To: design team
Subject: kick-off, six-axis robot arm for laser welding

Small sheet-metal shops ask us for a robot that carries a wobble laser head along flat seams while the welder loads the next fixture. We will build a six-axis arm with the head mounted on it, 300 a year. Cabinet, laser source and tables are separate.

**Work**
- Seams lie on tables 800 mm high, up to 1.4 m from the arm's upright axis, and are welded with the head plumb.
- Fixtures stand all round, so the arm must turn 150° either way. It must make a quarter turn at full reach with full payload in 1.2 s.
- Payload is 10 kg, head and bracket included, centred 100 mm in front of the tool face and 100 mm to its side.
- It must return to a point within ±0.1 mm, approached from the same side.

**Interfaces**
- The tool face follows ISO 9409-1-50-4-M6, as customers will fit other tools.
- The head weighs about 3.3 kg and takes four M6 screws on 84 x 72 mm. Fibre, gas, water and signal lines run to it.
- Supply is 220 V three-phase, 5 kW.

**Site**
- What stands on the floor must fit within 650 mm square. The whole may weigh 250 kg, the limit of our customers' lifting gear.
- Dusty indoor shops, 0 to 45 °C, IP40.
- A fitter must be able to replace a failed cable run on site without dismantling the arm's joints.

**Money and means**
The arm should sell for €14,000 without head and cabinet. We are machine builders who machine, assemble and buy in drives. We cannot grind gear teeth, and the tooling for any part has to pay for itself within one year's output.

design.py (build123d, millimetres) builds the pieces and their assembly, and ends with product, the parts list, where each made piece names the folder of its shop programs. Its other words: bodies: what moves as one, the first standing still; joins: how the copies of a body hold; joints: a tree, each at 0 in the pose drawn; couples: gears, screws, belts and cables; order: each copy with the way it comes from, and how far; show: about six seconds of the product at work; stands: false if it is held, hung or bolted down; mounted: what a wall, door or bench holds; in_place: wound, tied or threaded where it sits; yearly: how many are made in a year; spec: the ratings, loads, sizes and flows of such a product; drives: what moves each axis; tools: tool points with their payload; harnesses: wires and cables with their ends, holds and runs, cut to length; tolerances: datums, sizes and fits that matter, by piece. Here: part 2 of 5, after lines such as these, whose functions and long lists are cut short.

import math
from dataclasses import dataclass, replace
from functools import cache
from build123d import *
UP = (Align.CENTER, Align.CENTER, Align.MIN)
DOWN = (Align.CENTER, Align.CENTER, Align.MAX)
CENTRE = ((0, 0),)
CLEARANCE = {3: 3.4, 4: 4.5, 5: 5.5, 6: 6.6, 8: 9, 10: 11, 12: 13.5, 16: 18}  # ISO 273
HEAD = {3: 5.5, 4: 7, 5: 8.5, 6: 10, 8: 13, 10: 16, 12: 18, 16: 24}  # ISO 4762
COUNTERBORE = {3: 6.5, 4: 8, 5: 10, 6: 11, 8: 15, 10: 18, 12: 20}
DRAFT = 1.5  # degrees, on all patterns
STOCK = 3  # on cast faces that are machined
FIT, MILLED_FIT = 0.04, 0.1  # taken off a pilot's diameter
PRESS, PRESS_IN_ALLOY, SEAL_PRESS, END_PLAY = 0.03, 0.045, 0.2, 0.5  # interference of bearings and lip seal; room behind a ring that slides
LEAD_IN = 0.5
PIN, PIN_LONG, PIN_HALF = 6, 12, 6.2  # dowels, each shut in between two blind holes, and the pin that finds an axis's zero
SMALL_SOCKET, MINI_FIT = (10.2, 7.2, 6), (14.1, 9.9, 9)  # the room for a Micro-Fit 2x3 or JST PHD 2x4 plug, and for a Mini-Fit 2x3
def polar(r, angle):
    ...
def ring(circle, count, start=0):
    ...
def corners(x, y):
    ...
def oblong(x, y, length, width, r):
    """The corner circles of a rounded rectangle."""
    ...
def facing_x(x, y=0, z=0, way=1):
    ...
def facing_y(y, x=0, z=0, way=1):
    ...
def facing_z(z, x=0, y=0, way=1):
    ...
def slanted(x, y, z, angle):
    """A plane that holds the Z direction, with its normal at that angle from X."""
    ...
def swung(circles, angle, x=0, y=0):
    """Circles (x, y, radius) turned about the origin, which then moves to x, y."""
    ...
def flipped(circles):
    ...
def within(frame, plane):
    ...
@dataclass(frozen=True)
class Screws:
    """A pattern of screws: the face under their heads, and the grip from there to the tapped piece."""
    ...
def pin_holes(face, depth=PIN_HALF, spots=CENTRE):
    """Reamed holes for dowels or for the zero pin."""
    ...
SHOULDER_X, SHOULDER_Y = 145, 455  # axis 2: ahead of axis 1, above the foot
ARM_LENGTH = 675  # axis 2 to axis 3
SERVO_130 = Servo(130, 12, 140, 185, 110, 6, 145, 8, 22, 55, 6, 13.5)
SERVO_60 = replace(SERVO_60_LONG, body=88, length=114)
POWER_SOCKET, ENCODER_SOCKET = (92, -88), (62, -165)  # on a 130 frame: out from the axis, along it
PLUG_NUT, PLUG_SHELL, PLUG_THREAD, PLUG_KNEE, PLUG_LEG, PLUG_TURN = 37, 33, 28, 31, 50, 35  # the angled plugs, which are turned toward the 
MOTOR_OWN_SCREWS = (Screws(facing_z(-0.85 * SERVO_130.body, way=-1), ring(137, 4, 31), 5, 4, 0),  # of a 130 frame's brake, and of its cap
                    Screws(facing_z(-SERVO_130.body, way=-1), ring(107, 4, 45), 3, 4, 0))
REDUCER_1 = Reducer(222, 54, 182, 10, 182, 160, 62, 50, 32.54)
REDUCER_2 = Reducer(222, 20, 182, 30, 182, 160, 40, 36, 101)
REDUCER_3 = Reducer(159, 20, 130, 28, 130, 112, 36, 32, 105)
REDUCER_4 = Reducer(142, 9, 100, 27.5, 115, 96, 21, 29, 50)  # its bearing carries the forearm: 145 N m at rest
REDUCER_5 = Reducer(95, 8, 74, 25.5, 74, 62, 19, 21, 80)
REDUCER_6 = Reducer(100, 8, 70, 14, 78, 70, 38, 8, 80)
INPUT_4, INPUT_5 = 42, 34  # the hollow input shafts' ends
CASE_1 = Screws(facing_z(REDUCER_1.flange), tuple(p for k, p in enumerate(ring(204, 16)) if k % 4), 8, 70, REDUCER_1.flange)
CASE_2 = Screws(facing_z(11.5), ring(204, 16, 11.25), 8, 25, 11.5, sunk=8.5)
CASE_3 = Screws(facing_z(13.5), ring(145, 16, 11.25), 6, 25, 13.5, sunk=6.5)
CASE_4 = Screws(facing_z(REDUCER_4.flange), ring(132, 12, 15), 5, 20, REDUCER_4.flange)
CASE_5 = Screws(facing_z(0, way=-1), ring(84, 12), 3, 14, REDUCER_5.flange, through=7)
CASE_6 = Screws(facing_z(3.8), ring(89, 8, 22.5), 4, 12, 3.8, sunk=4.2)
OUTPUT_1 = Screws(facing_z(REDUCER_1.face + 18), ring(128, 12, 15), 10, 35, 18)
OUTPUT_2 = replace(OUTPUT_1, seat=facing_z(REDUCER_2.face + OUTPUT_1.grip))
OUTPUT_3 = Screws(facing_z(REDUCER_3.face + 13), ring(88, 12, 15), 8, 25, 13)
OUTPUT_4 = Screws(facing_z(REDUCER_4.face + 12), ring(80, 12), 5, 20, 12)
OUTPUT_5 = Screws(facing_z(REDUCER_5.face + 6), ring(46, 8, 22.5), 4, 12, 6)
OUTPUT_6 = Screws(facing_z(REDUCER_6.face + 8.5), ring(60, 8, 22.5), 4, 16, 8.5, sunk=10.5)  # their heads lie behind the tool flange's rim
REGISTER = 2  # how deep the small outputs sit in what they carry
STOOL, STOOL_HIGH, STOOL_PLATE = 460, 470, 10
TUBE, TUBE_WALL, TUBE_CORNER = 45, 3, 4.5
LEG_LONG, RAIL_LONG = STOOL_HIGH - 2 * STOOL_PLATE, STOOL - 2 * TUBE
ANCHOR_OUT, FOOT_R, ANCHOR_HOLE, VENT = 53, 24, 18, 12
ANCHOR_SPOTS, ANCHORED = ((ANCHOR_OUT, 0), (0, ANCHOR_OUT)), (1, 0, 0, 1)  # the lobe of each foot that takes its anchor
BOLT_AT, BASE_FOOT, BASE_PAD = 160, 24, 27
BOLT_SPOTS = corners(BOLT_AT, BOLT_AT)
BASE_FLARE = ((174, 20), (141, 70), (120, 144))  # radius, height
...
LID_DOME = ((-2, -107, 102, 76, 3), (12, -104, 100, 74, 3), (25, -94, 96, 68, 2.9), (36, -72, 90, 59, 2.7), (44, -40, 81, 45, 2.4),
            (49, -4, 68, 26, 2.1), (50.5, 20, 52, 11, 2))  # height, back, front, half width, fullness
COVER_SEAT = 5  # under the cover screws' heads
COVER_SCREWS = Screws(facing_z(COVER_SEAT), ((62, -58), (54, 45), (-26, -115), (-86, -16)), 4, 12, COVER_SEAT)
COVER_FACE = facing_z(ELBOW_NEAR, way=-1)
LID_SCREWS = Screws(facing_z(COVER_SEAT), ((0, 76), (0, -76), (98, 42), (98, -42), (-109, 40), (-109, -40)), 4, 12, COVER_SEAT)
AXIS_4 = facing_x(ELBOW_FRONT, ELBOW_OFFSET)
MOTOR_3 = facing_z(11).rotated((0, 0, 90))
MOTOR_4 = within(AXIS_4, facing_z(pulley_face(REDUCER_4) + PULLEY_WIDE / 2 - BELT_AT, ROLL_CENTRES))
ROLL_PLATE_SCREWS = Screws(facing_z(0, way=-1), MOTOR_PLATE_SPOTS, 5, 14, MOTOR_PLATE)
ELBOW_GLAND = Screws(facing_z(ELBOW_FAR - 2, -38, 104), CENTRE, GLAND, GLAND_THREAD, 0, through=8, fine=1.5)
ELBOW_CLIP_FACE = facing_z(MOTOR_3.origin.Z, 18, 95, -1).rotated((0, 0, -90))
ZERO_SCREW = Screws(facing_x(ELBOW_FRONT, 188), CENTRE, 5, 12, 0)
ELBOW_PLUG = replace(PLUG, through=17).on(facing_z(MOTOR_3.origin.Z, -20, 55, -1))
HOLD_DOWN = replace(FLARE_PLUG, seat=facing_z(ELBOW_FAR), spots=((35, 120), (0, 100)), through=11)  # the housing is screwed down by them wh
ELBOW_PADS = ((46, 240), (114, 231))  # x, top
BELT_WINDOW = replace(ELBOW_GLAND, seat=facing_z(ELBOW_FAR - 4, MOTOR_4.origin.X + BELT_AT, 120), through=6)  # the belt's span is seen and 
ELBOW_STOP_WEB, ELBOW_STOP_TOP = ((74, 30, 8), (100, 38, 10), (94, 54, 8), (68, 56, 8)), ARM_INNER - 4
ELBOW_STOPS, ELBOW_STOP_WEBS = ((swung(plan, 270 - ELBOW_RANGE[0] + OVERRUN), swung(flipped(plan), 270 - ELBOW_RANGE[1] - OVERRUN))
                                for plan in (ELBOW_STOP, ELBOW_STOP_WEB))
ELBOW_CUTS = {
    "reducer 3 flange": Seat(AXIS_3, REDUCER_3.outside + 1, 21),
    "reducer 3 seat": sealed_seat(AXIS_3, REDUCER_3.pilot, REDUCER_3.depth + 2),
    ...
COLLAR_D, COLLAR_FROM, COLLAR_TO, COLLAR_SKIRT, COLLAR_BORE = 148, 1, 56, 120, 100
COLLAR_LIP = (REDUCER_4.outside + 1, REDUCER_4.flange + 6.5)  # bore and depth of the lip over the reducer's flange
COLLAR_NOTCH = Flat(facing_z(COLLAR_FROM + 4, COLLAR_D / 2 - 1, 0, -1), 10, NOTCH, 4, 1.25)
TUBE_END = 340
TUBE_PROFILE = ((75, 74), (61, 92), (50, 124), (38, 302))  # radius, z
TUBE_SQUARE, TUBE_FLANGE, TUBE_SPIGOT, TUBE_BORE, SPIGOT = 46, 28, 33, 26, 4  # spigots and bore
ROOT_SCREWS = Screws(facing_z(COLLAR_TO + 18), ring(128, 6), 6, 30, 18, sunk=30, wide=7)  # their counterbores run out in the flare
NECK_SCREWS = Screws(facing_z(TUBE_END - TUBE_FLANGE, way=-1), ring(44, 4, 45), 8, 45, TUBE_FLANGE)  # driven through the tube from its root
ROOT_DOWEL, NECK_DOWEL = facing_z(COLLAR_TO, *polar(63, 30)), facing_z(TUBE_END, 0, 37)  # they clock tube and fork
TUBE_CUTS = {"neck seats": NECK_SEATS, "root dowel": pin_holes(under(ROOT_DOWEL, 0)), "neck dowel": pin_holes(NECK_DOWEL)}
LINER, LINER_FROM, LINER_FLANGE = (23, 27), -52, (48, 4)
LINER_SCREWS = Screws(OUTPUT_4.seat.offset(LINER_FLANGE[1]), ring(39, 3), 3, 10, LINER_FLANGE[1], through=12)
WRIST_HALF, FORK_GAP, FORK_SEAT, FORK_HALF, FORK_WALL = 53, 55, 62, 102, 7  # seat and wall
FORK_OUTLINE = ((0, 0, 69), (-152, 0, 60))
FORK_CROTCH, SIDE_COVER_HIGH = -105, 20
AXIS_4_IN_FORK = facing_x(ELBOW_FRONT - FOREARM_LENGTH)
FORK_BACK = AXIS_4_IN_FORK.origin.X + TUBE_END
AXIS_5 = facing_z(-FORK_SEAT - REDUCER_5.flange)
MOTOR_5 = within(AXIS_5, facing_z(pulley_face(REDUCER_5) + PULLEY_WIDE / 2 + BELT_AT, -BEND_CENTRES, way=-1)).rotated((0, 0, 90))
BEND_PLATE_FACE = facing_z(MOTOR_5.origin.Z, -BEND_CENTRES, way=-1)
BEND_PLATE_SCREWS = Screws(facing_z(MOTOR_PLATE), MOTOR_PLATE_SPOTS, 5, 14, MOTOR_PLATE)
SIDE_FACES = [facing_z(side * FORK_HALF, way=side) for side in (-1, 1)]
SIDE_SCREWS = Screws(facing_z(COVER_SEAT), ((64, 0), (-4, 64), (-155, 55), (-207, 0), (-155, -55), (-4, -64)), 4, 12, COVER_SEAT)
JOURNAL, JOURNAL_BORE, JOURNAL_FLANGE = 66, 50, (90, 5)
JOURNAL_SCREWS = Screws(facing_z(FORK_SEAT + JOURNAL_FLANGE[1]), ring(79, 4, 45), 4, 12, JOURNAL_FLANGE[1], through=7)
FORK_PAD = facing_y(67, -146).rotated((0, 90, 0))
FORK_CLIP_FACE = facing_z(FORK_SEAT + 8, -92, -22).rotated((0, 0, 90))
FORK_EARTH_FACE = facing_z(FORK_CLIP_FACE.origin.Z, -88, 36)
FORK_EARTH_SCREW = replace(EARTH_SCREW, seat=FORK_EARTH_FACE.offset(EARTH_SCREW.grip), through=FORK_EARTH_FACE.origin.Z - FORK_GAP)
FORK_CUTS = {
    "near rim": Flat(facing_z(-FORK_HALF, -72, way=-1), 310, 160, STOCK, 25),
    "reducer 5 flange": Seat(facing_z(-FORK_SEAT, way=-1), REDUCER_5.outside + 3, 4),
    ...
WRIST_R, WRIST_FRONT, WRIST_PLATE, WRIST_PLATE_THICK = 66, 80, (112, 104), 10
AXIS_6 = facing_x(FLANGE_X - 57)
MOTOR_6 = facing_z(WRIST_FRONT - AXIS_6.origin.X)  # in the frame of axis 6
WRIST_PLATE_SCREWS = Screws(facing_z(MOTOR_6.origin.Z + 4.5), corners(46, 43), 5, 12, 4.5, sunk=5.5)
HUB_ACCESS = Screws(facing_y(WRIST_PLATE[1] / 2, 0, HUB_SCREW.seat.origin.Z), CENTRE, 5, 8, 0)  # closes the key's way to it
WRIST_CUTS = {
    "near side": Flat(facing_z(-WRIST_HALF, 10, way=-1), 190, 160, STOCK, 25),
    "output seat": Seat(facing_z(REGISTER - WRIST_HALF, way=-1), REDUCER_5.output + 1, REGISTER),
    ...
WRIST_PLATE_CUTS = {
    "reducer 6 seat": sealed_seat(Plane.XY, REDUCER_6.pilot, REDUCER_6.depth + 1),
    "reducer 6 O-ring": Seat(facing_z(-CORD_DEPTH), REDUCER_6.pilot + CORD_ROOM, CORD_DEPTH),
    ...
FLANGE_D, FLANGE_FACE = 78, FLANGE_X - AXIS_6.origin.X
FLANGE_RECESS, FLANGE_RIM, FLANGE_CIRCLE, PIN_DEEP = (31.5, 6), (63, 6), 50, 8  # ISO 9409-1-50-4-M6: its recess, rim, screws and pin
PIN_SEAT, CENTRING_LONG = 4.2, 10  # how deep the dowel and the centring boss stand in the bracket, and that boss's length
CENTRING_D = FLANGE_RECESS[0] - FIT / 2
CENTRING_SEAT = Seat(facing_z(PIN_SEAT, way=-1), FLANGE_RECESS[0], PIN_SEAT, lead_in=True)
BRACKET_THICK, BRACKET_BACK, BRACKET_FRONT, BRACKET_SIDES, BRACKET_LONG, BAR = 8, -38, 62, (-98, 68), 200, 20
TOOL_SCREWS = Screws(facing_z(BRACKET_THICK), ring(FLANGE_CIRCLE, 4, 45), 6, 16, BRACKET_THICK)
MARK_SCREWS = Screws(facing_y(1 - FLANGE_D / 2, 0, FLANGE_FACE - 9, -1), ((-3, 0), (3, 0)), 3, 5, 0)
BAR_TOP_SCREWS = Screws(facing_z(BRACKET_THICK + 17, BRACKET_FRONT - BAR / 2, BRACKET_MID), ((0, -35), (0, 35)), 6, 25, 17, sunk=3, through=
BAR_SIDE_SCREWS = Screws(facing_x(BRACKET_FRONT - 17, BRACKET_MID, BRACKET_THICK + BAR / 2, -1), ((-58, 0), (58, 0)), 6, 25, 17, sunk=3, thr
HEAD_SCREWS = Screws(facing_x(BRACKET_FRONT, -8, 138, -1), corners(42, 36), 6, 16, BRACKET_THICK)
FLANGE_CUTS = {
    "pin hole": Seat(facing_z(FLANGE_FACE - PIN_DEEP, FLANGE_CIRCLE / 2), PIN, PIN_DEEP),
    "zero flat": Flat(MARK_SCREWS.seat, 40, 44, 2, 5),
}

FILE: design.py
# ================================================================ Shapes that many pieces use
def outline(circles, inset=0, plane=Plane.XY):
    """The face inside a band drawn anticlockwise round circles (x, y, radius); a negative radius is a hollow curve."""
    circles = [(Vector(x, y), r - inset) for x, y, r in circles]
    runs = []
    for (a, ra), (b, rb) in zip(circles, circles[1:] + circles[:1]):
        out = (b - a).normalized().rotate(Axis.Z, -math.degrees(math.acos((ra - rb) / (b - a).length)))
        runs.append((a + out * ra, b + out * rb))
    with BuildSketch(plane) as sketch:
        with BuildLine():
            for (start, end), (onward, _) in zip(runs, runs[1:] + runs[:1]):
                Line(start, end)
                TangentArc(end, onward, tangent=end - start)
        make_face()
    return sketch.sketch.face()


def mound(circles, start, end, edge=0, inset=0, draft=DRAFT):
    """That outline at z = start, drawn in by the draft up to z = end, where its edge is rounded."""
    lean = abs(end - start) * math.tan(math.radians(draft))
    if len(circles) == 1:
        (x, y, r), = circles
        with BuildPart() as body:
            with Locations(facing_z(start, x, y, 1 if end > start else -1)):
                Cone(r - inset, r - inset - lean, abs(end - start), align=UP)
            if edge:
                fillet(body.faces().sort_by(Axis.Z)[-(end > start)].edges(), edge)
        return body.part
    return blend(outline(circles, inset, facing_z(start)), outline(circles, inset + lean, facing_z(end)), edge)


def blend(first, last, edge=0, between=()):
    """The ruled body from one outline to another, with the edge of the last one rounded."""
    with BuildPart() as body:
        loft([first, *between, last], ruled=True)
        if edge:
            fillet(min(body.faces(), key=lambda face: (face.center() - last.center()).length).edges(), edge)
    return body.part


def parted(circles, near, far, edge=0, inset=0, parting=0, draft=DRAFT):
    """A body drawn both ways from the mould's parting."""
    with BuildPart() as body:
        add([mound(circles, parting, end, edge, inset, draft) for end in (near, far)])
    return body.part


def turned(profile, plane=Plane.XY, rounds=()):
    """A profile of (radius, z) revolved about the plane's normal; rounds are (corner's index, radius)."""
    with BuildPart() as body:
        with BuildSketch(within(plane, Plane.XZ)) as half:
            Polygon(*profile, align=None)
            for index, r in rounds:
                fillet(half.vertices().sort_by_distance((*profile[index], 0))[0], r)
        revolve(axis=Axis(plane.origin, plane.z_dir))
    return body.part


def grow(feature, r):
    """Adds a feature to a casting, with a fillet round its foot."""
    add(feature)
    fillet(edges(Select.NEW), r)


def ridge(plane, high):
    """Gives draft to a face that lies along the pull: it stands so high over the plane at the parting."""
    for side in (-1, 1):
        split(bisect_by=Plane(plane.offset(high).origin, z_dir=plane.z_dir + Vector(0, 0, side * math.tan(math.radians(DRAFT)))), keep=Keep.BOTTOM)


def rod(d, start, end, spots=CENTRE, mode=Mode.ADD):
    with Locations(*[(x, y, start) for x, y in spots]):
        Cylinder(d / 2, end - start, align=UP, mode=mode)


def block(xs, ys, zs, mode=Mode.ADD):
    with Locations((xs[0], ys[0], zs[0])):
        Box(xs[1] - xs[0], ys[1] - ys[0], zs[1] - zs[0], align=Align.MIN, mode=mode)


def hexagon(across, start, end, mode=Mode.ADD, plane=Plane.XY):
    with BuildSketch(plane.offset(start)) as section:
        RegularPolygon(across / 2, 6, major_radius=False)
    extrude(section.sketch, end - start, mode=mode)


def machine(cuts, clear=(), tap=()):
    for cut in cuts.values():
        cut.cut()
    for screws in clear:
        screws.clear()
    for screws in tap:
        screws.tap()


# ================================================================ Base
def flare(inset, foot, top):
    low, middle, high = [(r - inset, z) for r, z in BASE_FLARE]
    with BuildPart() as body:
        with BuildSketch(Plane.XZ) as half:
            with BuildLine():
                ThreePointArc(low, middle, high)
                Polyline(high, (high[0] - 0.3, top), (0, top), (0, foot), (low[0] + 0.8, foot), low)
            make_face()
            fillet(half.vertices().group_by(Axis.Y)[-1].sort_by(Axis.X)[-1], 5)
        revolve(axis=Axis.Z)
    return body.part


@cache
def base_skin():
    waisted = [c for k in range(4) for c in ((*polar(680, 90 * k), -500), (*BOLT_SPOTS[k], 36))]
    with BuildPart() as skin:
        add(mound(waisted, -STOCK, BASE_FOOT, 3))
        grow(flare(0, 0, BASE_SHOULDER), 8)
        grow(mound([(0, 0, 94)], 150, BASE_TOP + STOCK, 2), 4)
        grow(mound(oblong((BOX_BACK + 65.5) / 2, 0, BOX_BACK - 54.5, 2 * BOX_HALF + 6, 10), -STOCK, BOX_TOP, 5), 6)
        grow([mound([(x, y, 31)], 15, BASE_PAD + STOCK) for x, y in BOLT_SPOTS], 2)
        grow(mound(oblong(STOP_FACE.origin.X, 0, STOP_SIZE[0] + 6, STOP_SIZE[1] + 18, 5), BOX_TOP - 4, STOP_FACE.origin.Z + STOCK), 2)
    return skin.part


@cache
def base_room():
    """Open below, at the back and round axis 1."""
    with BuildPart() as room:
        add(flare(BASE_WALL, -STOCK - 2, BASE_SHOULDER - 10))
        add(turned([(0, 140), (106, 140), (84, BASE_DECK - STOCK), (0, BASE_DECK - STOCK)]))
        rod(SLEEVE_FLANGE[0] + 6, 150, BASE_TOP + STOCK + 2)
        extrude(outline(oblong(0, (BASE_WALL + 1 - BOX_ROOF) / 2, 2 * (BOX_HALF - BASE_WALL), BOX_TOP - BOX_ROOF - BASE_WALL - 1, 8), plane=BOX_FACE.offset(-18)),
                -160, dir=(1, 0, 0))
        extrude(outline(oblong(-56, 71, 52, 56, 6), plane=facing_x(LEDGE_X + STOCK)), -20, dir=(1, 0, 0), mode=Mode.SUBTRACT)  # the ledge
        extrude(outline(oblong(0, 0, *BOX_WINDOW, 5), plane=BOX_FACE.offset(-20)), 32, dir=(1, 0, 0))
    return room.part


def make_base():
    with BuildPart() as base:
        add(base_skin())
        add(base_room(), mode=Mode.SUBTRACT)
        machine(BASE_CUTS, [OUTPUT_1.on(AXIS_1_IN_BASE)],
                [STOP_SCREWS.on(STOP_FACE), PLATE_SCREWS.on(BOX_FACE), EARTH_SCREW, DRAIN, FLARE_PLUG])
    return base.part


# ================================================================ Turret
def deck(circles, bottom, top):
    """A plan (x, -z, radius) between two heights, which close in by the draft on both sides of the parting."""
    lean, reach = 3.3, 170
    with BuildPart() as body:
        if len(circles) == 1:
            with Locations(facing_y(bottom)):
                Cylinder(circles[0][2], top - bottom, align=UP)
        else:
            extrude(outline(circles, plane=facing_y(bottom)), top - bottom, dir=(0, 1, 0))
        with BuildSketch(Plane.YZ):
            Polygon((bottom, 0), (bottom + lean, -reach), (top - lean, -reach), (top, 0), (top - lean, reach), (bottom + lean, reach), align=None)
        extrude(amount=reach, both=True, mode=Mode.INTERSECT)
    return body.part


@cache
def turret_skin():
    x, y, mx, mz = SHOULDER_X, SHOULDER_Y, MOTOR_1_X, -MOTOR_1_Z
    low = TURRET_UNDER - 6
    with BuildPart() as skin:
        add(parted([(x, y, CHEEK_R), (80, 300, 12), NOSE], CHEEK_NEAR, CHEEK_FAR, 4))
        grow(parted([(62, 556, 10), (-4, 462, 10), (-2, 430, 12), (90, 428, 10), (100, 545, 10)], -11, 33.5, 3), 3)  # rear rib
        add(parted(POST, -8, POST_TOP, 2))
        add(mound([(x, y, CHEEK_R - 13), (92, 330, 10), (160, 330, 10)], CHEEK_NEAR - 1, CHEEK_NEAR + 6, 3, draft=8), mode=Mode.SUBTRACT)
        grow(mound(oblong(x, y, 136, 136, 10), 0, MOTOR_2_Z - STOCK), 4)
        add(mound([(TURRET_PLUGS[0].seat.origin.X, y, 14)], 0, MOTOR_2_Z - STOCK))
        grow(parted([(x, y + ZERO_2_AT, 9), (x - 10, y + 112, 8), (x + 10, y + 112, 8)], -2, 34, 1.5), 4)  # zero mark of axis 2
        add(deck([(0, 0, DRUM_R)], low + 4, DRUM_TOP + 2))
        add(deck([(0, 0, SKIRT_R)], low, SKIRT_TOP + 2))
        grow(deck([(mx, mz, 48), (mx - 46, 2, 5), (mx + 46, 2, 5)], low + 10, MOTOR_1_Y - 4), 4)
        add(deck([(mx + 59, mz + 59, 8), (mx - 59, mz + 59, 8), (mx - 66, 1, 5), (mx + 66, 1, 5)], MOTOR_1_Y - 17, MOTOR_1_Y + 6))
        add(deck([(SWING_BUFFER_FACE.origin.X, 0, 21), (110, 0, 32)], low + 1, 274))
        add(deck([(0, 0, GROMMET_RING)], DRUM_TOP - 6, MOTOR_1_Y - 2))  # round the grommet
        add(deck([(-ZERO_1_AT, 0, 9), (-118, 0, 16)], low + 1, SKIRT_TOP))  # zero mark of axis 1
        grow(deck([(41, 140, 10), (41, 8, 14)], 241, 267), 3)  # boss on the skirt
        add(deck([(-90, 134, 10), (-90, 8, 14)], 244, 272))  # lug
        add(mound([(x, y, REDUCER_2.pilot / 2 - STOCK)], CHEEK_FAR + 1, 8, 3), mode=Mode.SUBTRACT)
    return skin.part


@cache
def turret_room():
    """The gear case of axis 1."""
    rim = TURRET_UNDER - GROMMET_AT - GROMMET[2]
    with BuildPart() as room:
        add(turned([(0, 10), (86, 10), (86, -26), (93, -32), (93, -68), (52, -68), (48, 2 - BEARING_AT), (CABLE_MOUTH, 2 - BEARING_AT),
                    (CABLE_MOUTH, rim), (GROMMET_RING + 1, rim), (GROMMET_RING + 1, -120), (0, -120)], AXIS_1, [(4, 6), (5, 4)]))
        block((-42, 48), (MOTOR_1_Y - 1, MOTOR_1_Y + 10), (-24, 8))  # where no cutter reaches the motor's pad
    return room.part


def make_turret():
    with BuildPart() as turret:
        add(turret_skin())
        add(turret_room(), mode=Mode.SUBTRACT)
        machine(TURRET_CUTS, tap=[CASE_1.on(AXIS_1), CASE_2.on(AXIS_2), MOTOR_1_SCREWS, MOTOR_130_SCREWS.on(MOTOR_2), *TURRET_PLUGS,
                                  SWING_BUFFER_SCREW.on(SWING_BUFFER_FACE), *map(PAD_BUFFER_SCREWS.on, SHOULDER_BUFFER_FACES),
                                  JUNCTION_SCREWS.on(JUNCTION_FACE)])
    return turret.part


# ================================================================ Upper arm
@cache
def arm_skin():
    with BuildPart() as skin:
        add(parted(ARM_OUTLINE, ARM_INNER, ARM_OUTER, 13, parting=ARM_PARTING))
        for x, r, end, seat, hatch in ((0, 111, HUB_2_END, "carrier 2 seat", HATCH_2), (ARM_LENGTH, 80, HUB_3_END, "carrier 3 seat", HATCH_3)):
            grow(mound([(x, 0, r)], ARM_INNER + 18, end - STOCK), 8)
            grow(mound([(x, 0, hatch[1] / 2 + 1)], ARM_OUTER - 4, ARM_HATCH + STOCK), 2)
            add(mound([(x, 0, ARM_CUTS[seat].d / 2 - STOCK)], end - STOCK - 1, ARM_CUTS[seat].floor.origin.Z - STOCK, 3), mode=Mode.SUBTRACT)
            add(mound([(x, 0, 24)], end, ARM_CUTS[seat].floor.origin.Z + 3, 2), mode=Mode.SUBTRACT)  # room for grease
        grow(mound(oblong(ARM_LUG_X, 0, 28, 2 * ARM_LUG_HALF + 2, 8), ARM_INNER + 4, ARM_LUG_END, 3), 5)  # stop lug of axis 2
        grow(mound(swung(ARM_TAIL, ARM_TAIL_ANGLE), ARM_TAIL_TOP, HUB_2_END + 4, 2), 3)  # its forward stop
        add(mound(oblong(ELBOW_BUFFER_FACE.origin.X, 0, 30, 58, 6), ARM_INNER + 4, ELBOW_BUFFER_FACE.origin.Z - STOCK))
        pad, ear = ARM_CUTS["clip pads"].spots
        grow(mound([(*pad, 22)], ARM_OUTER - 4, ARM_HATCH + STOCK), 2)
        add(parted([(*ear, 17), (ARM_LENGTH - 45, -35, 30)], ARM_PARTING - 4, ARM_HATCH + STOCK, 2, parting=ARM_PARTING))
    return skin.part


@cache
def arm_room():
    """The harness runs through here from hatch to hatch."""
    with BuildPart() as room:
        add(parted(ARM_OUTLINE, ARM_INNER + ARM_WALL, ARM_OUTER - ARM_WALL, 6, ARM_WALL, ARM_PARTING))
        for x, r, web, hatch in ((0, 98, "web 2", HATCH_2), (ARM_LENGTH, 67, "web 3", HATCH_3)):
            add(mound([(x, 0, r)], ARM_INNER + 18, ARM_CUTS[web].floor.origin.Z + WEB_STOCK, 8))
            rod(hatch[0], ARM_PARTING + 5, ARM_HATCH + STOCK + 2, [(x, 0)])
        add(mound(oblong(ELBOW_BUFFER_FACE.origin.X, 0, 38, 64, 12), ARM_INNER + 4, ARM_INNER + 26, 5, draft=10), mode=Mode.SUBTRACT)  # behind the buffer's pocket
    return room.part


def make_upper_arm():
    with BuildPart() as arm:
        add(arm_skin())
        add(arm_room(), mode=Mode.SUBTRACT)
        machine(ARM_CUTS, [OUTPUT_2.on(AXIS_2_IN_ARM), OUTPUT_3.on(AXIS_3_IN_ARM)],
                [HATCH_2_SCREWS.on(HATCH_2_FACE), HATCH_3_SCREWS.on(HATCH_3_FACE), ELBOW_BUFFER_SCREWS.on(ELBOW_BUFFER_FACE), *ARM_PLUGS,
                 *[ARM_CLIP_SCREW.on(face) for face in ARM_CLIP_FACES], P_CLIP_SCREW.on(HUB_CLIP_FACE), ARM_EARTH_SCREW, PAD_BUFFER_SCREWS.on(TAIL_BUFFER_FACE)])
    return arm.part


# ================================================================ Elbow housing and its covers
def section(x, bottom, top, half, fullness):
    """A rounded outline across X, from an ellipse (fullness 2) to nearly square, that leans in from the parting."""
    middle, high, lean = (bottom + top) / 2, (top - bottom) / 2, half * math.tan(math.radians(2 * DRAFT))
    halves = []
    for side in (1, -1):
        points = []
        for k in range(13):
            u, v = polar(1, 15 * k)
            swell = (abs(u) ** fullness + abs(v) ** fullness) ** (-1 / fullness)
            points.append((x, middle + u * swell * (high - lean * v * swell), side * half * v * swell))
        halves.append(Edge.make_spline(points, [(0, -lean, side * half), (0, -lean, -side * half)]))
    return Face(Wire(halves))

def elbow_half(side):
    """What lies on one side of the parting: the near one for -1."""
    with BuildPart() as half:
        loft([section(*row) for row in ELBOW_ROWS])
        split(bisect_by=facing_z(0, way=side))
        for x, top in ELBOW_PADS[::-1]:  # for a wire feeder
            grow(mound(oblong(x, top - 18, 22, 36, 4), 0, 50 * side, 2), 4)
        if side < 0:
            grow(blend(outline(BARREL), outline(BARREL_NEAR, plane=facing_z(ELBOW_NEAR - STOCK))), 10)
            grow(mound([(118, 118, 8), (70, 122, 8), (70, 62, 8), (104, 78, 8)], -60, -88, 2, draft=6), 6)  # side pad
        else:
            add(blend(outline(BARREL), outline(BARREL_FAR, plane=facing_z(ELBOW_FAR)), 3))
    return half.part


@cache
def elbow_skin():
    with BuildPart() as skin:
        add([elbow_half(side) for side in (-1, 1)])
        split(bisect_by=LID_FACE.offset(-6), keep=Keep.BOTTOM)
        add(turned([(0, -6), (73, -6), (73, 8), (0, 8)], AXIS_4))
        loft([outline(LID_OUTLINE, inset, LID_FACE.offset(z)) for z, inset in LID_SEAT])
        add(turned([(0, -34), (11, -30), (12, STOCK), (0, STOCK + 1)], ZERO_SCREW.seat))  # zero mark of axis 4
        add([parted(stop, -10, ELBOW_STOP_TOP, 3) for stop in ELBOW_STOPS])
        add(mound([(BELT_WINDOW.seat.origin.X, BELT_WINDOW.seat.origin.Y, 22)], 55, BELT_WINDOW.seat.origin.Z + STOCK))
        add([parted(web, -8, ELBOW_FAR - 5) for web in ELBOW_STOP_WEBS])
        add(mound([(0, 0, REDUCER_3.pilot / 2 - STOCK)], ELBOW_FAR + 1, 31, 3), mode=Mode.SUBTRACT)
        ridge(AXIS_4, 3.9)
        ridge(LID_FACE, 5)
    return skin.part


@cache
def elbow_room():
    """Round motors 3 and 4 and the belt."""
    wall, seat = ELBOW_WALL, MOTOR_4.origin.X + MOTOR_PLATE
    with BuildPart() as room:
        loft([section(x, bottom + wall + 2, top - wall, half - wall, full) for x, bottom, top, half, full in ELBOW_ROWS])
        split(bisect_by=AXIS_4.offset(-19), keep=Keep.BOTTOM)
        split(bisect_by=LID_FACE.offset(-16), keep=Keep.BOTTOM)
        extrude(outline(LID_OPENING, plane=LID_FACE.offset(-24)), 34, dir=LID_FACE.z_dir)
        add(blend(outline(BARREL_NEAR, 11, facing_z(ELBOW_NEAR - STOCK - 2)), outline(BARREL, 9, facing_z(MOTOR_3.origin.Z + 4))))
        add([mound([(x, -y, 7)], ELBOW_NEAR - STOCK - 2, ELBOW_NEAR + 20, 3) for x, y in COVER_SCREWS.spots], mode=Mode.SUBTRACT)  # bosses
        add(mound([(0, 0, 87)], ELBOW_FAR, MOTOR_3.origin.Z - STOCK, draft=0.5), mode=Mode.SUBTRACT)  # the wall round reducer 3
        for side in (-1, 1):  # ledges under the motor plate
            block((seat - STOCK, ELBOW_FRONT), (MOTOR_4.origin.Y - 19, MOTOR_4.origin.Y + 19), sorted((side * 35, side * 80)), Mode.SUBTRACT)
        with Locations(AXIS_4.offset(-25)):
            Cylinder(REDUCER_4.pilot / 2 - STOCK, 36, align=UP)
    return room.part


def make_elbow_housing():
    with BuildPart() as elbow:
        add(elbow_skin())
        add(elbow_room(), mode=Mode.SUBTRACT)
        machine(ELBOW_CUTS, tap=[CASE_3.on(AXIS_3), CASE_4.on(AXIS_4), MOTOR_80_SCREWS.on(MOTOR_3), ROLL_PLATE_SCREWS.on(MOTOR_4),
                                 COVER_SCREWS.on(COVER_FACE), LID_SCREWS.on(LID_FACE), ELBOW_GLAND, BELT_WINDOW, ELBOW_PLUG, ZERO_SCREW, HOLD_DOWN,
                                 P_CLIP_SCREW.on(ELBOW_CLIP_FACE)])
    return elbow.part


@dataclass(frozen=True)
class Cover:
    """A thin cast cover on z = 0, with a notch and a boss at each screw."""

    rim: tuple
    crown: tuple
    high: float
    edge: float
    screws: Screws
    creases: tuple = ()

    def shell(self, inset, below):
        between = [outline(flipped(plan), inset, facing_z(z - inset / 2)) for z, plan in self.creases]
        return blend(outline(self.rim, inset, facing_z(-below)), outline(self.crown, inset, facing_z(self.high - inset)), self.edge - inset, between)

    def skin(self):
        with BuildPart() as skin:
            add(self.shell(0, 2))
            for x, y in self.screws.spots:
                out = Vector(x, y) + (outline(self.rim).outer_wire().closest_points(Vertex(x, y, 0))[0] - Vector(x, y)).normalized() * 12
                add(mound([(x, y, 4.5), (out.X, out.Y, 7)], COVER_SEAT, self.high + 1, draft=-2), mode=Mode.SUBTRACT)
        return skin.part

    def room(self):
        with BuildPart() as room:
            add(self.shell(COVER_WALL, 3))
            add([mound([(x, y, 8.5)], -4, self.high, draft=-2) for x, y in self.screws.spots], mode=Mode.SUBTRACT)
        return room.part

    def piece(self):
        with BuildPart() as piece:
            add(self.skin())
            add(self.room(), mode=Mode.SUBTRACT)
            split(bisect_by=Plane.XY)
            self.screws.clear()
        return piece.part


@dataclass(frozen=True)
class DomedCover(Cover):
    """A cover whose crown is a dome, on a ledge with a rounded edge."""

    def shell(self, inset, below):
        _, back, front, wide, _ = self.crown[0]
        middle, along, across, up = (back + front) / 2, 1 - 2 * inset / (front - back), 1 - inset / wide, 1 - inset / self.high
        with BuildPart() as shell:
            loft([oval(z * up, middle + (x0 - middle) * along, middle + (x1 - middle) * along, half * across, full) for z, x0, x1, half, full in self.crown])
            split(bisect_by=facing_z(2))
            add(mound(self.rim, -below, LID_LEDGE - inset, self.edge - inset, inset, draft=4))
        return shell.part


def oval(z, back, front, half, fullness):
    """A level outline, from an ellipse (fullness 2) to nearly square."""
    points = [((back + front) / 2 + u * swell * (front - back) / 2, v * swell * half, z)
              for u, v in ring(2, 24, 180) for swell in [(abs(u) ** fullness + abs(v) ** fullness) ** (-1 / fullness)]]
    return Face(Wire([Edge.make_spline([Vector(p) for p in points], periodic=True, parameters=list(range(25)))]))


def drawn_in(circles, by):
    return tuple((x, y, r - by) for x, y, r in circles)


ELBOW_COVER = Cover(flipped(BARREL_NEAR), flipped(COVER_CAP), COVER_HIGH, 9, COVER_SCREWS, creases=COVER_CREASES)
ELBOW_LID = DomedCover(LID_OUTLINE, LID_DOME, LID_DOME[-1][0], 7, LID_SCREWS)
WRIST_COVER = Cover(FORK_OUTLINE, drawn_in(FORK_OUTLINE, 2), SIDE_COVER_HIGH, 13, SIDE_SCREWS)  # bedded in liquid sealant


def make_elbow_cover():
    return ELBOW_COVER.piece()


def make_elbow_lid():
    return ELBOW_LID.piece()


def make_wrist_cover():
    return WRIST_COVER.piece()


# ================================================================ Forearm tube
@cache
def tube_skin():
    root, tip, behind = COLLAR_TO - SPIGOT - STOCK, TUBE_END + SPIGOT + STOCK, TUBE_END - TUBE_FLANGE - 2
    with BuildPart() as flange:
        add(turned([(0, behind - 1), (41, behind), (66, behind + 21), (66, TUBE_END + STOCK), (0, tip + 2)]))
        barrelled = [c for k, (x, y) in enumerate(corners(35, 35)) for c in ((*polar(TUBE_SQUARE - 29, 90 * k), 30), (x, y, 9))]
        extrude(outline(barrelled, plane=facing_z(behind - 2)), 50, dir=(0, 0, 1), mode=Mode.INTERSECT)
    with BuildPart() as skin:
        add(turned([(0, root - 3), (53, root), (55, COLLAR_TO - 4.8), (TUBE_PROFILE[0][0], COLLAR_TO - STOCK), *TUBE_PROFILE, (45, behind + 7), (0, behind + 7)],
                   rounds=[(4, 8), (5, 50), (6, 90), (7, 20)]))
        add(flange.part)
    return skin.part


@cache
def tube_room():
    return turned([(0, 42), (42, 42), (42, 60), (52, 70), (52, 88), (42, 124), (31, 304), (TUBE_BORE / 2, TUBE_END - TUBE_FLANGE - STOCK), (TUBE_BORE / 2, 352), (0, 352)],
                  rounds=[(2, 6), (3, 8), (4, 20), (5, 40), (6, 5), (7, 2)])


def make_forearm_tube():
    root, tip = COLLAR_TO - SPIGOT, TUBE_END + SPIGOT
    big, small = (COLLAR_BORE - MILLED_FIT) / 2, (TUBE_SPIGOT - MILLED_FIT) / 2
    with BuildPart() as tube:
        add(tube_skin())
        add(tube_room(), mode=Mode.SUBTRACT)
        add(turned([(0, root), (big - 0.5, root), (big, root + 0.5), (big, COLLAR_TO), (80, COLLAR_TO), (80, TUBE_END), (small, TUBE_END), (small, tip - 0.5),
                    (small - 0.5, tip), (0, tip)]), mode=Mode.INTERSECT)
        machine(TUBE_CUTS, [ROOT_SCREWS, NECK_SCREWS])
    return tube.part


# ================================================================ Fork and wrist body
@cache
def fork_skin():
    """With both side pockets and the motor's tunnel."""
    rim = FORK_HALF + STOCK
    spread = FORK_HALF * math.tan(math.radians(DRAFT))
    with BuildPart() as skin:
        add(parted(FORK_OUTLINE, -rim, rim, inset=-spread))
        grow(parted(oblong(FORK_BACK + 27, 0, 62, 2 * TUBE_SQUARE + 3, 7), -TUBE_SQUARE - 1, TUBE_SQUARE + 1, 5), 6)  # neck
        grow(parted(oblong(FORK_PAD.origin.X, FORK_PAD.origin.Y - 4, 38, 16, 4), -36, 36, 2), 2)
        for side in (-1, 1):
            with BuildPart(mode=Mode.SUBTRACT):
                add(mound(FORK_OUTLINE, side * (rim + 1), side * (FORK_SEAT + 2), 4, FORK_WALL - 1.5))
                add([mound([(x, y, 6.5)], side * FORK_SEAT, side * (rim + 2)) for x, y in SIDE_SCREWS.spots], mode=Mode.SUBTRACT)
                if side < 0:
                    add([mound(oblong(-BEND_CENTRES, y, 42, 28, 4), -FORK_SEAT, MOTOR_5.origin.Z - STOCK) for y in (-48, 48)], mode=Mode.SUBTRACT)
                else:
                    add(mound(oblong(FORK_CLIP_FACE.origin.X, FORK_CLIP_FACE.origin.Y + 10, 20, 38, 6), FORK_SEAT, FORK_CLIP_FACE.origin.Z + STOCK), mode=Mode.SUBTRACT)
                    add(mound([(FORK_EARTH_FACE.origin.X, FORK_EARTH_FACE.origin.Y, 10)], FORK_SEAT, FORK_EARTH_FACE.origin.Z + STOCK), mode=Mode.SUBTRACT)
        add(mound(oblong(-BEND_CENTRES - 1, 0, 70, 65, 5), 0, -FORK_SEAT - 3, draft=-1.1), mode=Mode.SUBTRACT)
        add(mound([(-124, 36, 10), (-152, 0, 47), (-124, -36, 10)], 0, FORK_SEAT + 3, draft=-DRAFT), mode=Mode.SUBTRACT)
    return skin.part


def fork_gap(reach=80):
    with BuildPart() as gap:
        block((FORK_CROTCH, reach), (-reach, reach), (-FORK_GAP, FORK_GAP))
        fillet(gap.edges().filter_by(Axis.Y).group_by(Axis.X)[0], 10)
    return gap.part


def make_wrist_fork():
    with BuildPart() as fork:
        add(fork_skin())
        add(fork_gap(), mode=Mode.SUBTRACT)
        machine(FORK_CUTS, tap=[CASE_5.on(AXIS_5), JOURNAL_SCREWS, BEND_PLATE_SCREWS.on(BEND_PLATE_FACE), NECK_SCREWS.on(AXIS_4_IN_FORK),
                                *[SIDE_SCREWS.on(face) for face in SIDE_FACES], FORK_EARTH_SCREW,
                                *[P_CLIP_SCREW.on(face) for face in (FORK_PAD, FORK_CLIP_FACE)]])
    return fork.part


@cache
def wrist_skin():
    front, half = WRIST_FRONT + 1, WRIST_PLATE[0] / 2 - 4
    return parted([(0, 0, WRIST_R + 1), (front, -half, 4), (front, half, 4)], -WRIST_HALF - STOCK, WRIST_HALF + STOCK, 2)


@cache
def wrist_room():
    """Round motor 6."""
    with BuildPart() as room:
        add(parted([(0, 0, WRIST_R - 7), (WRIST_FRONT + 8, -24, 10), (WRIST_FRONT + 8, 24, 10)], WRIST_CUTS["web"].floor.origin.Z + STOCK, 39, 7))
        rod(BEARING[1] - 12, 30, WRIST_HALF + STOCK + 2)
    return room.part


def make_wrist_body():
    with BuildPart() as wrist:
        add(wrist_skin())
        add(wrist_room(), mode=Mode.SUBTRACT)
        machine(WRIST_CUTS, [OUTPUT_5.on(AXIS_5)], [WRIST_PLATE_SCREWS.on(AXIS_6)])
    return wrist.part


# ================================================================ Stool
def square_tube(length):
    with BuildPart() as tube:
        with BuildSketch():
            RectangleRounded(TUBE, TUBE, TUBE_CORNER)
            RectangleRounded(TUBE - 2 * TUBE_WALL, TUBE - 2 * TUBE_WALL, TUBE_CORNER - TUBE_WALL, mode=Mode.SUBTRACT)
        extrude(amount=length / 2, both=True)
    return tube.part


def make_stool_leg():
    return square_tube(LEG_LONG)


def make_stool_rail():
    return square_tube(RAIL_LONG)


def make_stool_top():
    with BuildPart() as top:
        extrude(outline(oblong(0, 0, STOOL, STOOL, TUBE_CORNER)), STOOL_PLATE, dir=(0, 0, 1))
        rod(CLEARANCE[16], 0, STOOL_PLATE, BOLT_SPOTS, Mode.SUBTRACT)
    return top.part


def make_stool_foot():
    with BuildPart() as foot:
        lobes = [(ANCHOR_OUT, 0, FOOT_R), (41, 41, -14), (0, ANCHOR_OUT, FOOT_R), (-21, -21, 7)]
        extrude(outline(lobes), STOOL_PLATE, dir=(0, 0, 1))
        rod(ANCHOR_HOLE, 0, STOOL_PLATE, ANCHOR_SPOTS, Mode.SUBTRACT)
        rod(VENT, 0, STOOL_PLATE, mode=Mode.SUBTRACT)
    return foot.part


# ================================================================ Small pieces of base and turret
def make_stop_block():
    with BuildPart() as stop:
        Box(*STOP_SIZE, align=UP)
        fillet(stop.edges().filter_by(Axis.Z), 3)
        STOP_SCREWS.clear()
        STOP_ZERO.cut()
    return stop.part


def make_connector_plate():
    with BuildPart() as plate:
        with BuildSketch():
            RectangleRounded(*PLATE_SIZE, 6)
            with Locations(SOCKET_AT):
                RectangleRounded(*SOCKET_CUT, 2, mode=Mode.SUBTRACT)
        extrude(amount=PLATE_THICK)
        machine({}, [PLATE_SCREWS, SOCKET_SCREWS, EARTH_STUD, BRACKET_SCREWS.on(BASE_BRACKET_FACE)])
        rod(CLEARANCE[3], 0, PLATE_THICK, [(x + BOARD_AT[0], y + BOARD_AT[1]) for x, y in BOARD_SPOTS], Mode.SUBTRACT)
    return plate.part


def make_battery_board():
    with BuildPart() as board:
        Box(*BOARD_SIZE, BOARD_THICK, align=UP)
        rod(3.2, 0, BOARD_THICK, BOARD_SPOTS, Mode.SUBTRACT)
        rod(2.65, 0, BOARD_THICK, [(x + u, y + v) for x, y in CELL_SPOTS for u, v in CELL_PEGS], Mode.SUBTRACT)
    return board.part


def make_base_bracket():
    with BuildPart() as bracket:
        block((CLIP_FINGER, CLIP_OUT + 8), (-CLIP_WIDE / 2, CLIP_WIDE / 2), (0, CLIP_THICK))
        block((CLIP_FINGER, CLIP_FINGER + CLIP_THICK), (-CLIP_WIDE / 2, CLIP_WIDE / 2), (0, CLIP_HIGH))
        for inset, r in ((0, 2 * CLIP_THICK), (CLIP_THICK, CLIP_THICK)):
            fillet(bracket.edges().filter_by(Axis.Y).sort_by_distance((CLIP_FINGER + inset, 0, inset))[0], r)
        with Locations(*[facing_x(CLIP_FINGER, y, TIE_AT).location for y in TIE_SPOTS]):
            Cylinder(TIE_NOTCH / 2, CLIP_THICK, align=UP, mode=Mode.SUBTRACT)
        machine({}, tap=[BRACKET_SCREWS, EARTH_BAR_SCREWS.on(EARTH_BAR_FACE)])
    return bracket.part


def make_junction_box():
    with BuildPart() as box:
        block(JUNCTION_XS, JUNCTION_YS, JUNCTION_ZS)
        block((JUNCTION_FOOT, JUNCTION_XS[0]), JUNCTION_YS, (0, JUNCTION_SCREWS.grip))
        block((JUNCTION_SOLE, 0), JUNCTION_YS, (0, JUNCTION_ZS[0]), Mode.SUBTRACT)
        split(bisect_by=slanted(*polar(JUNCTION_CORNER, 45), 0, 45), keep=Keep.BOTTOM)
        machine({"room": JUNCTION_ROOM}, [JUNCTION_SCREWS], [JUNCTION_GLAND, *JUNCTION_OUTLETS.values()])
    return box.part


def cable_bore(d, top, bottom):
    """The profile of a bore with both mouths chamfered, from the top down."""
    return [(d / 2 + CABLE_EDGE, top), (d / 2, top - CABLE_EDGE), (d / 2, bottom + CABLE_EDGE), (d / 2 + CABLE_EDGE, bottom)]


def make_cable_sleeve():
    (flange, thick), seat, outside = SLEEVE_FLANGE, REDUCER_1.face, (SEAL[0] - FIT) / 2
    low, high = SLEEVE_GROOVE
    with BuildPart() as sleeve:
        add(turned([(outside - 1, -SLEEVE_TOP), (outside, 3 - SLEEVE_TOP), (outside, low), (SLEEVE_RING / 2, low), (SLEEVE_RING / 2, high), (outside, high),
                    (outside, seat), (flange / 2, seat), (flange / 2, seat + thick), *cable_bore(SLEEVE_BORE, seat + thick, -SLEEVE_TOP)]))
        SLEEVE_SCREWS.clear()
    return sleeve.part


def gear_face(teeth, z):
    """Involute teeth, 20 degrees."""
    pitch = GEAR_MODULE * teeth / 2
    base, tip, root = pitch * math.cos(math.radians(20)), pitch + GEAR_MODULE, pitch - 1.25 * GEAR_MODULE

    def half(r):
        roll = [math.tan(a) - a for a in (math.radians(20), math.acos(min(base / r, 1)))]
        return math.degrees((math.pi * GEAR_MODULE / 2 - BACKLASH) / (2 * pitch) + roll[0] - roll[1])

    with BuildSketch(facing_z(z)) as gear:
        with BuildLine():
            for k in range(teeth):
                at, onward = 360 * k / teeth, 360 * (k + 1) / teeth
                ThreePointArc(*[polar(r, at - half(r)) for r in (root, pitch, tip)])
                ThreePointArc(*[polar(tip, at + side * half(tip)) for side in (-1, 0, 1)])
                ThreePointArc(*[polar(r, at + half(r)) for r in (tip, pitch, root)])
                Line(polar(root, at + half(root)), polar(root, onward - half(root)))
        make_face()
    return gear.sketch


def keyed_bore(motor, start, end):
    rod(motor.shaft, start, end, mode=Mode.SUBTRACT)
    block((0, motor.key_top + 0.3), (-motor.key / 2, motor.key / 2), (start, end), Mode.SUBTRACT)


def make_centre_gear():
    with BuildPart() as gear:
        extrude(gear_face(WHEEL_TEETH, -WHEEL_TO), WHEEL_TO - SUN_TOP, dir=(0, 0, 1))
        rod(JOURNAL, -BEARING_AT, -WHEEL_TO)
        rod(BEARING[0] + PRESS, -BEARING_AT - BEARING[2], -BEARING_AT)
        chamfer(gear.faces().sort_by(Axis.Z)[0].edges(), 0.5)
        rod(WHEEL_BORE, -BEARING_AT - BEARING[2], -SUN_TOP, mode=Mode.SUBTRACT)
        WHEEL_SCREWS.clear()
    return gear.part


def make_motor_pinion():
    with BuildPart() as pinion:
        extrude(gear_face(PINION_TEETH, PINION_TEETH_FROM), PINION_TO - PINION_TEETH_FROM, dir=(0, 0, 1))
        rod(PINION_HUB, PINION_FROM, PINION_TEETH_FROM)
        rod(WASHER[0] + 2, PINION_SEAT, PINION_TO, mode=Mode.SUBTRACT)
        keyed_bore(SERVO_130, PINION_FROM, PINION_SEAT)
    return pinion.part


def make_pinion_end_plate():
    with BuildPart() as plate:
        rod(WASHER[0], PINION_SEAT, PINION_SEAT + WASHER[1])
        PINION_SCREW.clear()
    return plate.part


def stop_pin_profile():
    """From the end in the turret's socket outward."""
    spigot, neck, r = (STOP_PIN - FIT) / 2, STOP_PIN_NECK[0] / 2, STOP_PIN / 2
    return [(spigot - LEAD_IN, -STOP_PIN_SUNK), (spigot, LEAD_IN - STOP_PIN_SUNK), (spigot, 0), (neck, 0),
            (neck, STOP_PIN_NECK[1]), (r, STOP_PIN_NECK[1]), (r, SWING_BUFFER[1] - 1), (r - 1, SWING_BUFFER[1])]


def make_stop_pin():
    with BuildPart() as pin:
        add(turned([(0, -STOP_PIN_SUNK), *stop_pin_profile(), (0, SWING_BUFFER[1])]))
        SWING_BUFFER_SCREW.clear()
    return pin.part


def make_swing_buffer():
    with BuildPart() as buffer:
        rod(SWING_BUFFER[0], STOP_PIN_NECK[1], SWING_BUFFER[1])
        fillet(buffer.edges().filter_by(GeomType.CIRCLE), 2)
        rod(STOP_PIN + MILLED_FIT, 0, SWING_BUFFER[1], mode=Mode.SUBTRACT)
    return buffer.part


def make_pad_buffer():
    with BuildPart() as buffer:
        Box(*PAD_BUFFER, align=UP)
        fillet(buffer.edges().filter_by(Axis.Z), 6)
        rod(COUNTERBORE[PAD_BUFFER_SCREWS.d], 0, PAD_BUFFER[2], PAD_BUFFER_SCREWS.spots, Mode.SUBTRACT)
    return buffer.part


def make_buffer_bush():  # cast into the pad, so that its screw clamps steel
    return make_washer(CLEARANCE[PAD_BUFFER_SCREWS.d], COUNTERBORE[PAD_BUFFER_SCREWS.d], PAD_BUFFER_SCREWS.grip)


def make_elbow_buffer_core():  # its foot stands in a pocket of the arm, and takes the blow
    length, width, top = ELBOW_CORE
    with BuildPart() as core:
        extrude(outline(oblong(0, 0, length, width, 4), plane=facing_z(-ELBOW_CORE_SUNK)), ELBOW_CORE_SUNK + top, dir=(0, 0, 1))
        chamfer(core.faces().sort_by(Axis.Z)[0].edges(), LEAD_IN)
        ELBOW_BUFFER_SCREWS.clear()
    return core.part


def make_elbow_buffer():
    with BuildPart() as buffer:
        Box(*ELBOW_BUFFER, align=UP)
        fillet(buffer.edges().filter_by(Axis.Z), 4)
        extrude(outline(oblong(0, 0, *ELBOW_CORE[:2], 4)), ELBOW_CORE[2], dir=(0, 0, 1), mode=Mode.SUBTRACT)
        rod(COUNTERBORE[ELBOW_BUFFER_SCREWS.d], 0, ELBOW_BUFFER[2], ELBOW_BUFFER_SCREWS.spots, Mode.SUBTRACT)
    return buffer.part


# ================================================================ Small pieces of arm and wrist
def hatch(size, screws, gland):
    with BuildPart() as plate:
        rod(size[1], 0, HATCH_THICK)
        rod(GLAND + 0.5, 0, HATCH_THICK, [gland], Mode.SUBTRACT)
        screws.clear()
    return plate.part


def make_shoulder_hatch():
    return hatch(HATCH_2, HATCH_2_SCREWS, HATCH_2_GLAND)


def make_elbow_hatch():
    return hatch(HATCH_3, HATCH_3_SCREWS, HATCH_3_GLAND)


def collar_bores():
    """The back and the front of the collar's inside, each from its mouth inward."""
    face, web, pilot = REDUCER_4.face, OUTPUT_4.seat.origin.Z, REDUCER_4.output / 2
    back = [(COLLAR_LIP[0] / 2, COLLAR_FROM), (COLLAR_LIP[0] / 2, COLLAR_LIP[1]), (COLLAR_SKIRT / 2, COLLAR_LIP[1]), (COLLAR_SKIRT / 2, face - REGISTER),
            (pilot + 0.5, face - REGISTER), (pilot, face - REGISTER + 0.5), (pilot, face), (LINER[1] / 2 + 0.1, face)]
    front = [(COLLAR_BORE / 2 + 0.5, COLLAR_TO), (COLLAR_BORE / 2, COLLAR_TO - 0.5), (COLLAR_BORE / 2, web), (LINER[1] / 2 + 0.1, web)]
    return back, front

def make_roll_collar():
    back, front = collar_bores()
    with BuildPart() as collar:
        add(turned([*back, *front[::-1], (COLLAR_D / 2, COLLAR_TO), (COLLAR_D / 2, COLLAR_FROM)]))
        machine({"zero notch": COLLAR_NOTCH, "dowel": pin_holes(ROOT_DOWEL)}, [OUTPUT_4], [ROOT_SCREWS, LINER_SCREWS])
    return collar.part


def make_cable_liner():
    web = OUTPUT_4.seat.origin.Z
    with BuildPart() as liner:
        rod(LINER[1], LINER_FROM, web)
        rod(LINER_FLANGE[0], web, web + LINER_FLANGE[1])
        rod(LINER[0], LINER_FROM, web + LINER_FLANGE[1], mode=Mode.SUBTRACT)
        LINER_SCREWS.clear()
    return liner.part


def pulley_radius(teeth):
    return teeth * BELT_PITCH / math.tau - BELT_LAND


def groove_side(teeth):
    """One side of the groove on +x: the centres of its root and tip arcs, and the points where root, flank, tip and rim meet."""
    r, across = pulley_radius(teeth), Vector(*polar(1, 90 + GROOVE_FLANK))
    root, along = Vector(r - GROOVE_DEEP + GROOVE_R, 0), Vector(*polar(1, GROOVE_FLANK))
    foot = root + across * (GROOVE_R + GROOVE_TIP)
    tip = foot + along * (math.sqrt(foot.dot(along) ** 2 - foot.length ** 2 + (r - GROOVE_TIP) ** 2) - foot.dot(along))
    return root, tip, root + across * GROOVE_R, tip - across * GROOVE_TIP, tip.normalized() * r


def toothed(teeth, start, end):
    _, _, *side = groove_side(teeth)
    r = pulley_radius(teeth)
    with BuildSketch(facing_z(start)) as rim:
        with BuildLine():
            for k in range(teeth):
                at, onward = 360 * k / teeth, 360 * (k + 1) / teeth
                low, high, top = [p.rotate(Axis.Z, at) for p in side]
                next_low, next_high, next_top = [Vector(p.X, -p.Y).rotate(Axis.Z, onward) for p in side]
                ThreePointArc(Vector(side[0].X, -side[0].Y).rotate(Axis.Z, at), polar(r - GROOVE_DEEP, at), low)
                Line(low, high)
                RadiusArc(high, top, -GROOVE_TIP)
                RadiusArc(top, next_top, -r)
                RadiusArc(next_top, next_high, -GROOVE_TIP)
                Line(next_high, next_low)
        make_face()
    extrude(rim.sketch, end - start, dir=(0, 0, 1))


def reducer_pulley(teeth, reducer, end, screws):
    face = pulley_face(reducer)
    with BuildPart() as pulley:
        toothed(teeth, face, face + PULLEY_WIDE)
        rod(end, face + PULLEY_WIDE - PULLEY_RECESS, face + PULLEY_WIDE, mode=Mode.SUBTRACT)
        rod(reducer.bore, face, face + PULLEY_WIDE, mode=Mode.SUBTRACT)
        screws.clear()
    return pulley.part


def make_roll_pulley():
    return reducer_pulley(ROLL_TEETH, REDUCER_4, INPUT_4, ROLL_PULLEY_SCREWS)


def make_bend_pulley():
    return reducer_pulley(BEND_TEETH, REDUCER_5, INPUT_5, BEND_PULLEY_SCREWS)


def make_motor_plate():  # slides in its slots to tension the belt
    with BuildPart() as plate:
        (x, y), *_ = MOTOR_PLATE_SPOTS
        half = [(24, 24, 7), (x + 1, y, 6.5), (-x - 1, y, 6.5), (-24, 24, 7)]
        with BuildSketch():
            add(outline(half + [(-u, -v, r) for u, v, r in half]))
            Circle(SERVO_60.pilot / 2 + 0.15, mode=Mode.SUBTRACT)
            with Locations(*MOTOR_PLATE_SPOTS):
                SlotCenterToCenter(TENSION, CLEARANCE[5], mode=Mode.SUBTRACT)
        extrude(amount=MOTOR_PLATE)
        MOTOR_60_SCREWS.tap()
    return plate.part


def journal_profile():
    seat, top = WRIST_HALF - BEARING[2], FORK_SEAT + JOURNAL_FLANGE[1]
    nose, pilot, shoulder = (BEARING[0] - FIT / 2) / 2, (JOURNAL - FIT) / 2, WRIST_HALF + END_PLAY
    return [(nose - 0.5, seat), (nose, seat + 0.5), (nose, shoulder), (pilot - 0.5, shoulder), (pilot, shoulder + 0.5), (pilot, FORK_SEAT),
            (JOURNAL_FLANGE[0] / 2, FORK_SEAT), (JOURNAL_FLANGE[0] / 2, top)]


def make_wrist_journal():
    outside = journal_profile()
    with BuildPart() as journal:
        add(turned([*outside, *cable_bore(JOURNAL_BORE, outside[-1][1], outside[0][1])]))
        JOURNAL_SCREWS.clear()
    return journal.part


def make_wrist_plate():
    back = MOTOR_6.origin.Z
    with BuildPart() as plate:
        extrude(outline(oblong(0, 0, *WRIST_PLATE, 8), plane=facing_z(back)), WRIST_PLATE_THICK, dir=(0, 0, 1))
        rod(REDUCER_6.outside, back, 0)
        machine(WRIST_PLATE_CUTS, [WRIST_PLATE_SCREWS], [CASE_6, MOTOR_40_SCREWS.on(MOTOR_6), HUB_ACCESS])
    return plate.part


def make_tool_flange():
    back = REDUCER_6.face - REGISTER
    with BuildPart() as flange:
        rod(FLANGE_D, back, FLANGE_FACE - FLANGE_RIM[1])
        rod(FLANGE_RIM[0], FLANGE_FACE - FLANGE_RIM[1], FLANGE_FACE)
        rod(REDUCER_6.output, back, REDUCER_6.face, mode=Mode.SUBTRACT)
        rod(FLANGE_RECESS[0], FLANGE_FACE - FLANGE_RECESS[1], FLANGE_FACE, mode=Mode.SUBTRACT)
        chamfer([edge for k in (0, -1) for edge in flange.faces().sort_by(Axis.Z)[k].edges()], 0.5)
        machine(FLANGE_CUTS, [OUTPUT_6], [TOOL_SCREWS.on(facing_z(FLANGE_FACE)), MARK_SCREWS])
    return flange.part


# ================================================================ Tool bracket
def make_bracket_top():
    with BuildPart() as plate:
        block((BRACKET_BACK, BRACKET_FRONT), BRACKET_SIDES, (0, BRACKET_THICK))
        rod(PIN, 0, PIN_SEAT, [(FLANGE_CIRCLE / 2, 0)], Mode.SUBTRACT)
        machine({"centring seat": CENTRING_SEAT}, [TOOL_SCREWS], [BAR_TOP_SCREWS])
    return plate.part


def make_centring_boss():  # half in the flange's recess and half in the bracket
    with BuildPart() as boss:
        rod(CENTRING_D, 0, CENTRING_LONG)
        chamfer(boss.edges().filter_by(GeomType.CIRCLE), LEAD_IN)
    return boss.part


def make_bracket_side():
    with BuildPart() as plate:
        block((BRACKET_FRONT, BRACKET_FRONT + BRACKET_THICK), BRACKET_SIDES, (0, BRACKET_LONG))
        machine({}, [HEAD_SCREWS], [BAR_SIDE_SCREWS])
    return plate.part


def make_bracket_bar():
    with BuildPart() as bar:
        block((BRACKET_FRONT - BAR, BRACKET_FRONT), BRACKET_SIDES, (BRACKET_THICK, BRACKET_THICK + BAR))
        machine({}, [BAR_TOP_SCREWS, BAR_SIDE_SCREWS])
    return bar.part


# ================================================================ Bought: motors
def make_motor(motor):
    with BuildPart() as case:
        extrude(outline(oblong(0, 0, motor.frame, motor.frame, motor.frame / 14)), motor.flange, dir=(0, 0, -1))
        with BuildSketch(facing_z(-motor.flange)):
            RectangleRounded(motor.frame - 2, motor.frame - 2, 0.3 * motor.frame)
            with Locations(*ring(motor.circle, 4, 45)):
                Circle(HEAD[motor.screw] / 2 + 1.5, mode=Mode.SUBTRACT)
        extrude(amount=motor.flange - 0.85 * motor.body)
        rod(motor.frame - 3, -motor.body, -motor.flange)
        chamfer(case.faces().sort_by(Axis.Z)[0].edges(), motor.frame / 30)
        add(mound([(0, 0, 0.35 * motor.frame)], -motor.body, -motor.length, motor.frame / 30, draft=3))
        rod(motor.pilot - FIT / 2, 0, motor.pilot_high)
        chamfer(case.faces().sort_by(Axis.Z)[-1].edges(), 0.5)
        rod(motor.shaft + 4.2, -0.7 * motor.body, motor.pilot_high, mode=Mode.SUBTRACT)
        motor_screws(motor, 0).clear()
        if motor is not SERVO_130:
            for mouth, room in zip(motor.sockets, (motor.power_socket, SMALL_SOCKET)):
                with Locations(mouth):
                    Box(room[0] + 2, room[1] + 2, 16, align=DOWN)
                    Box(*room, align=DOWN, mode=Mode.SUBTRACT)
        else:
            rod(5, -motor.length, 14 - motor.length, ring(0.7 * motor.frame, 24)[3:-2], Mode.SUBTRACT)  # ribs of the encoder's cap
            rod(3, -motor.body, 6 - motor.body, ring(motor.frame - 4, 40)[3:-2], Mode.SUBTRACT)  # fins round the brake's end
            rod(5, -0.85 * motor.body, -motor.flange, corners(26, motor.frame / 2) + corners(motor.frame / 2, 26), Mode.SUBTRACT)  # flutes of the stator's shell
            add([place * make_cap_screw(own.d, own.length) for own in MOTOR_OWN_SCREWS for place in own.places()])
            for out, z in (POWER_SOCKET, ENCODER_SOCKET):
                block((30, out - 12), (-20, 20), (z - 19, z + 19))
                with Locations(facing_x(out, 0, z)):
                    Cylinder(PLUG_SHELL / 2, 12, align=DOWN)
                    Cylinder(PLUG_THREAD / 2, 8, align=UP)
    return case.part


def make_motor_shaft(motor):
    with BuildPart() as shaft:
        rod(motor.shaft + 4, 0.1 - 0.7 * motor.body, motor.hub_seat)
        rod(motor.shaft - FIT / 2, 0, motor.shaft_long)
        chamfer(shaft.faces().sort_by(Axis.Z)[-1].edges(), 0.5)
        with BuildSketch(facing_x(0, 0, 0.62 * motor.shaft_long)):
            SlotOverall(0.6 * motor.shaft_long, motor.key - FIT / 2, rotation=90)
        extrude(amount=motor.key_top)
        if motor.frame > 60:
            rod(6, motor.shaft_long - 20, motor.shaft_long, mode=Mode.SUBTRACT)
    return shaft.part
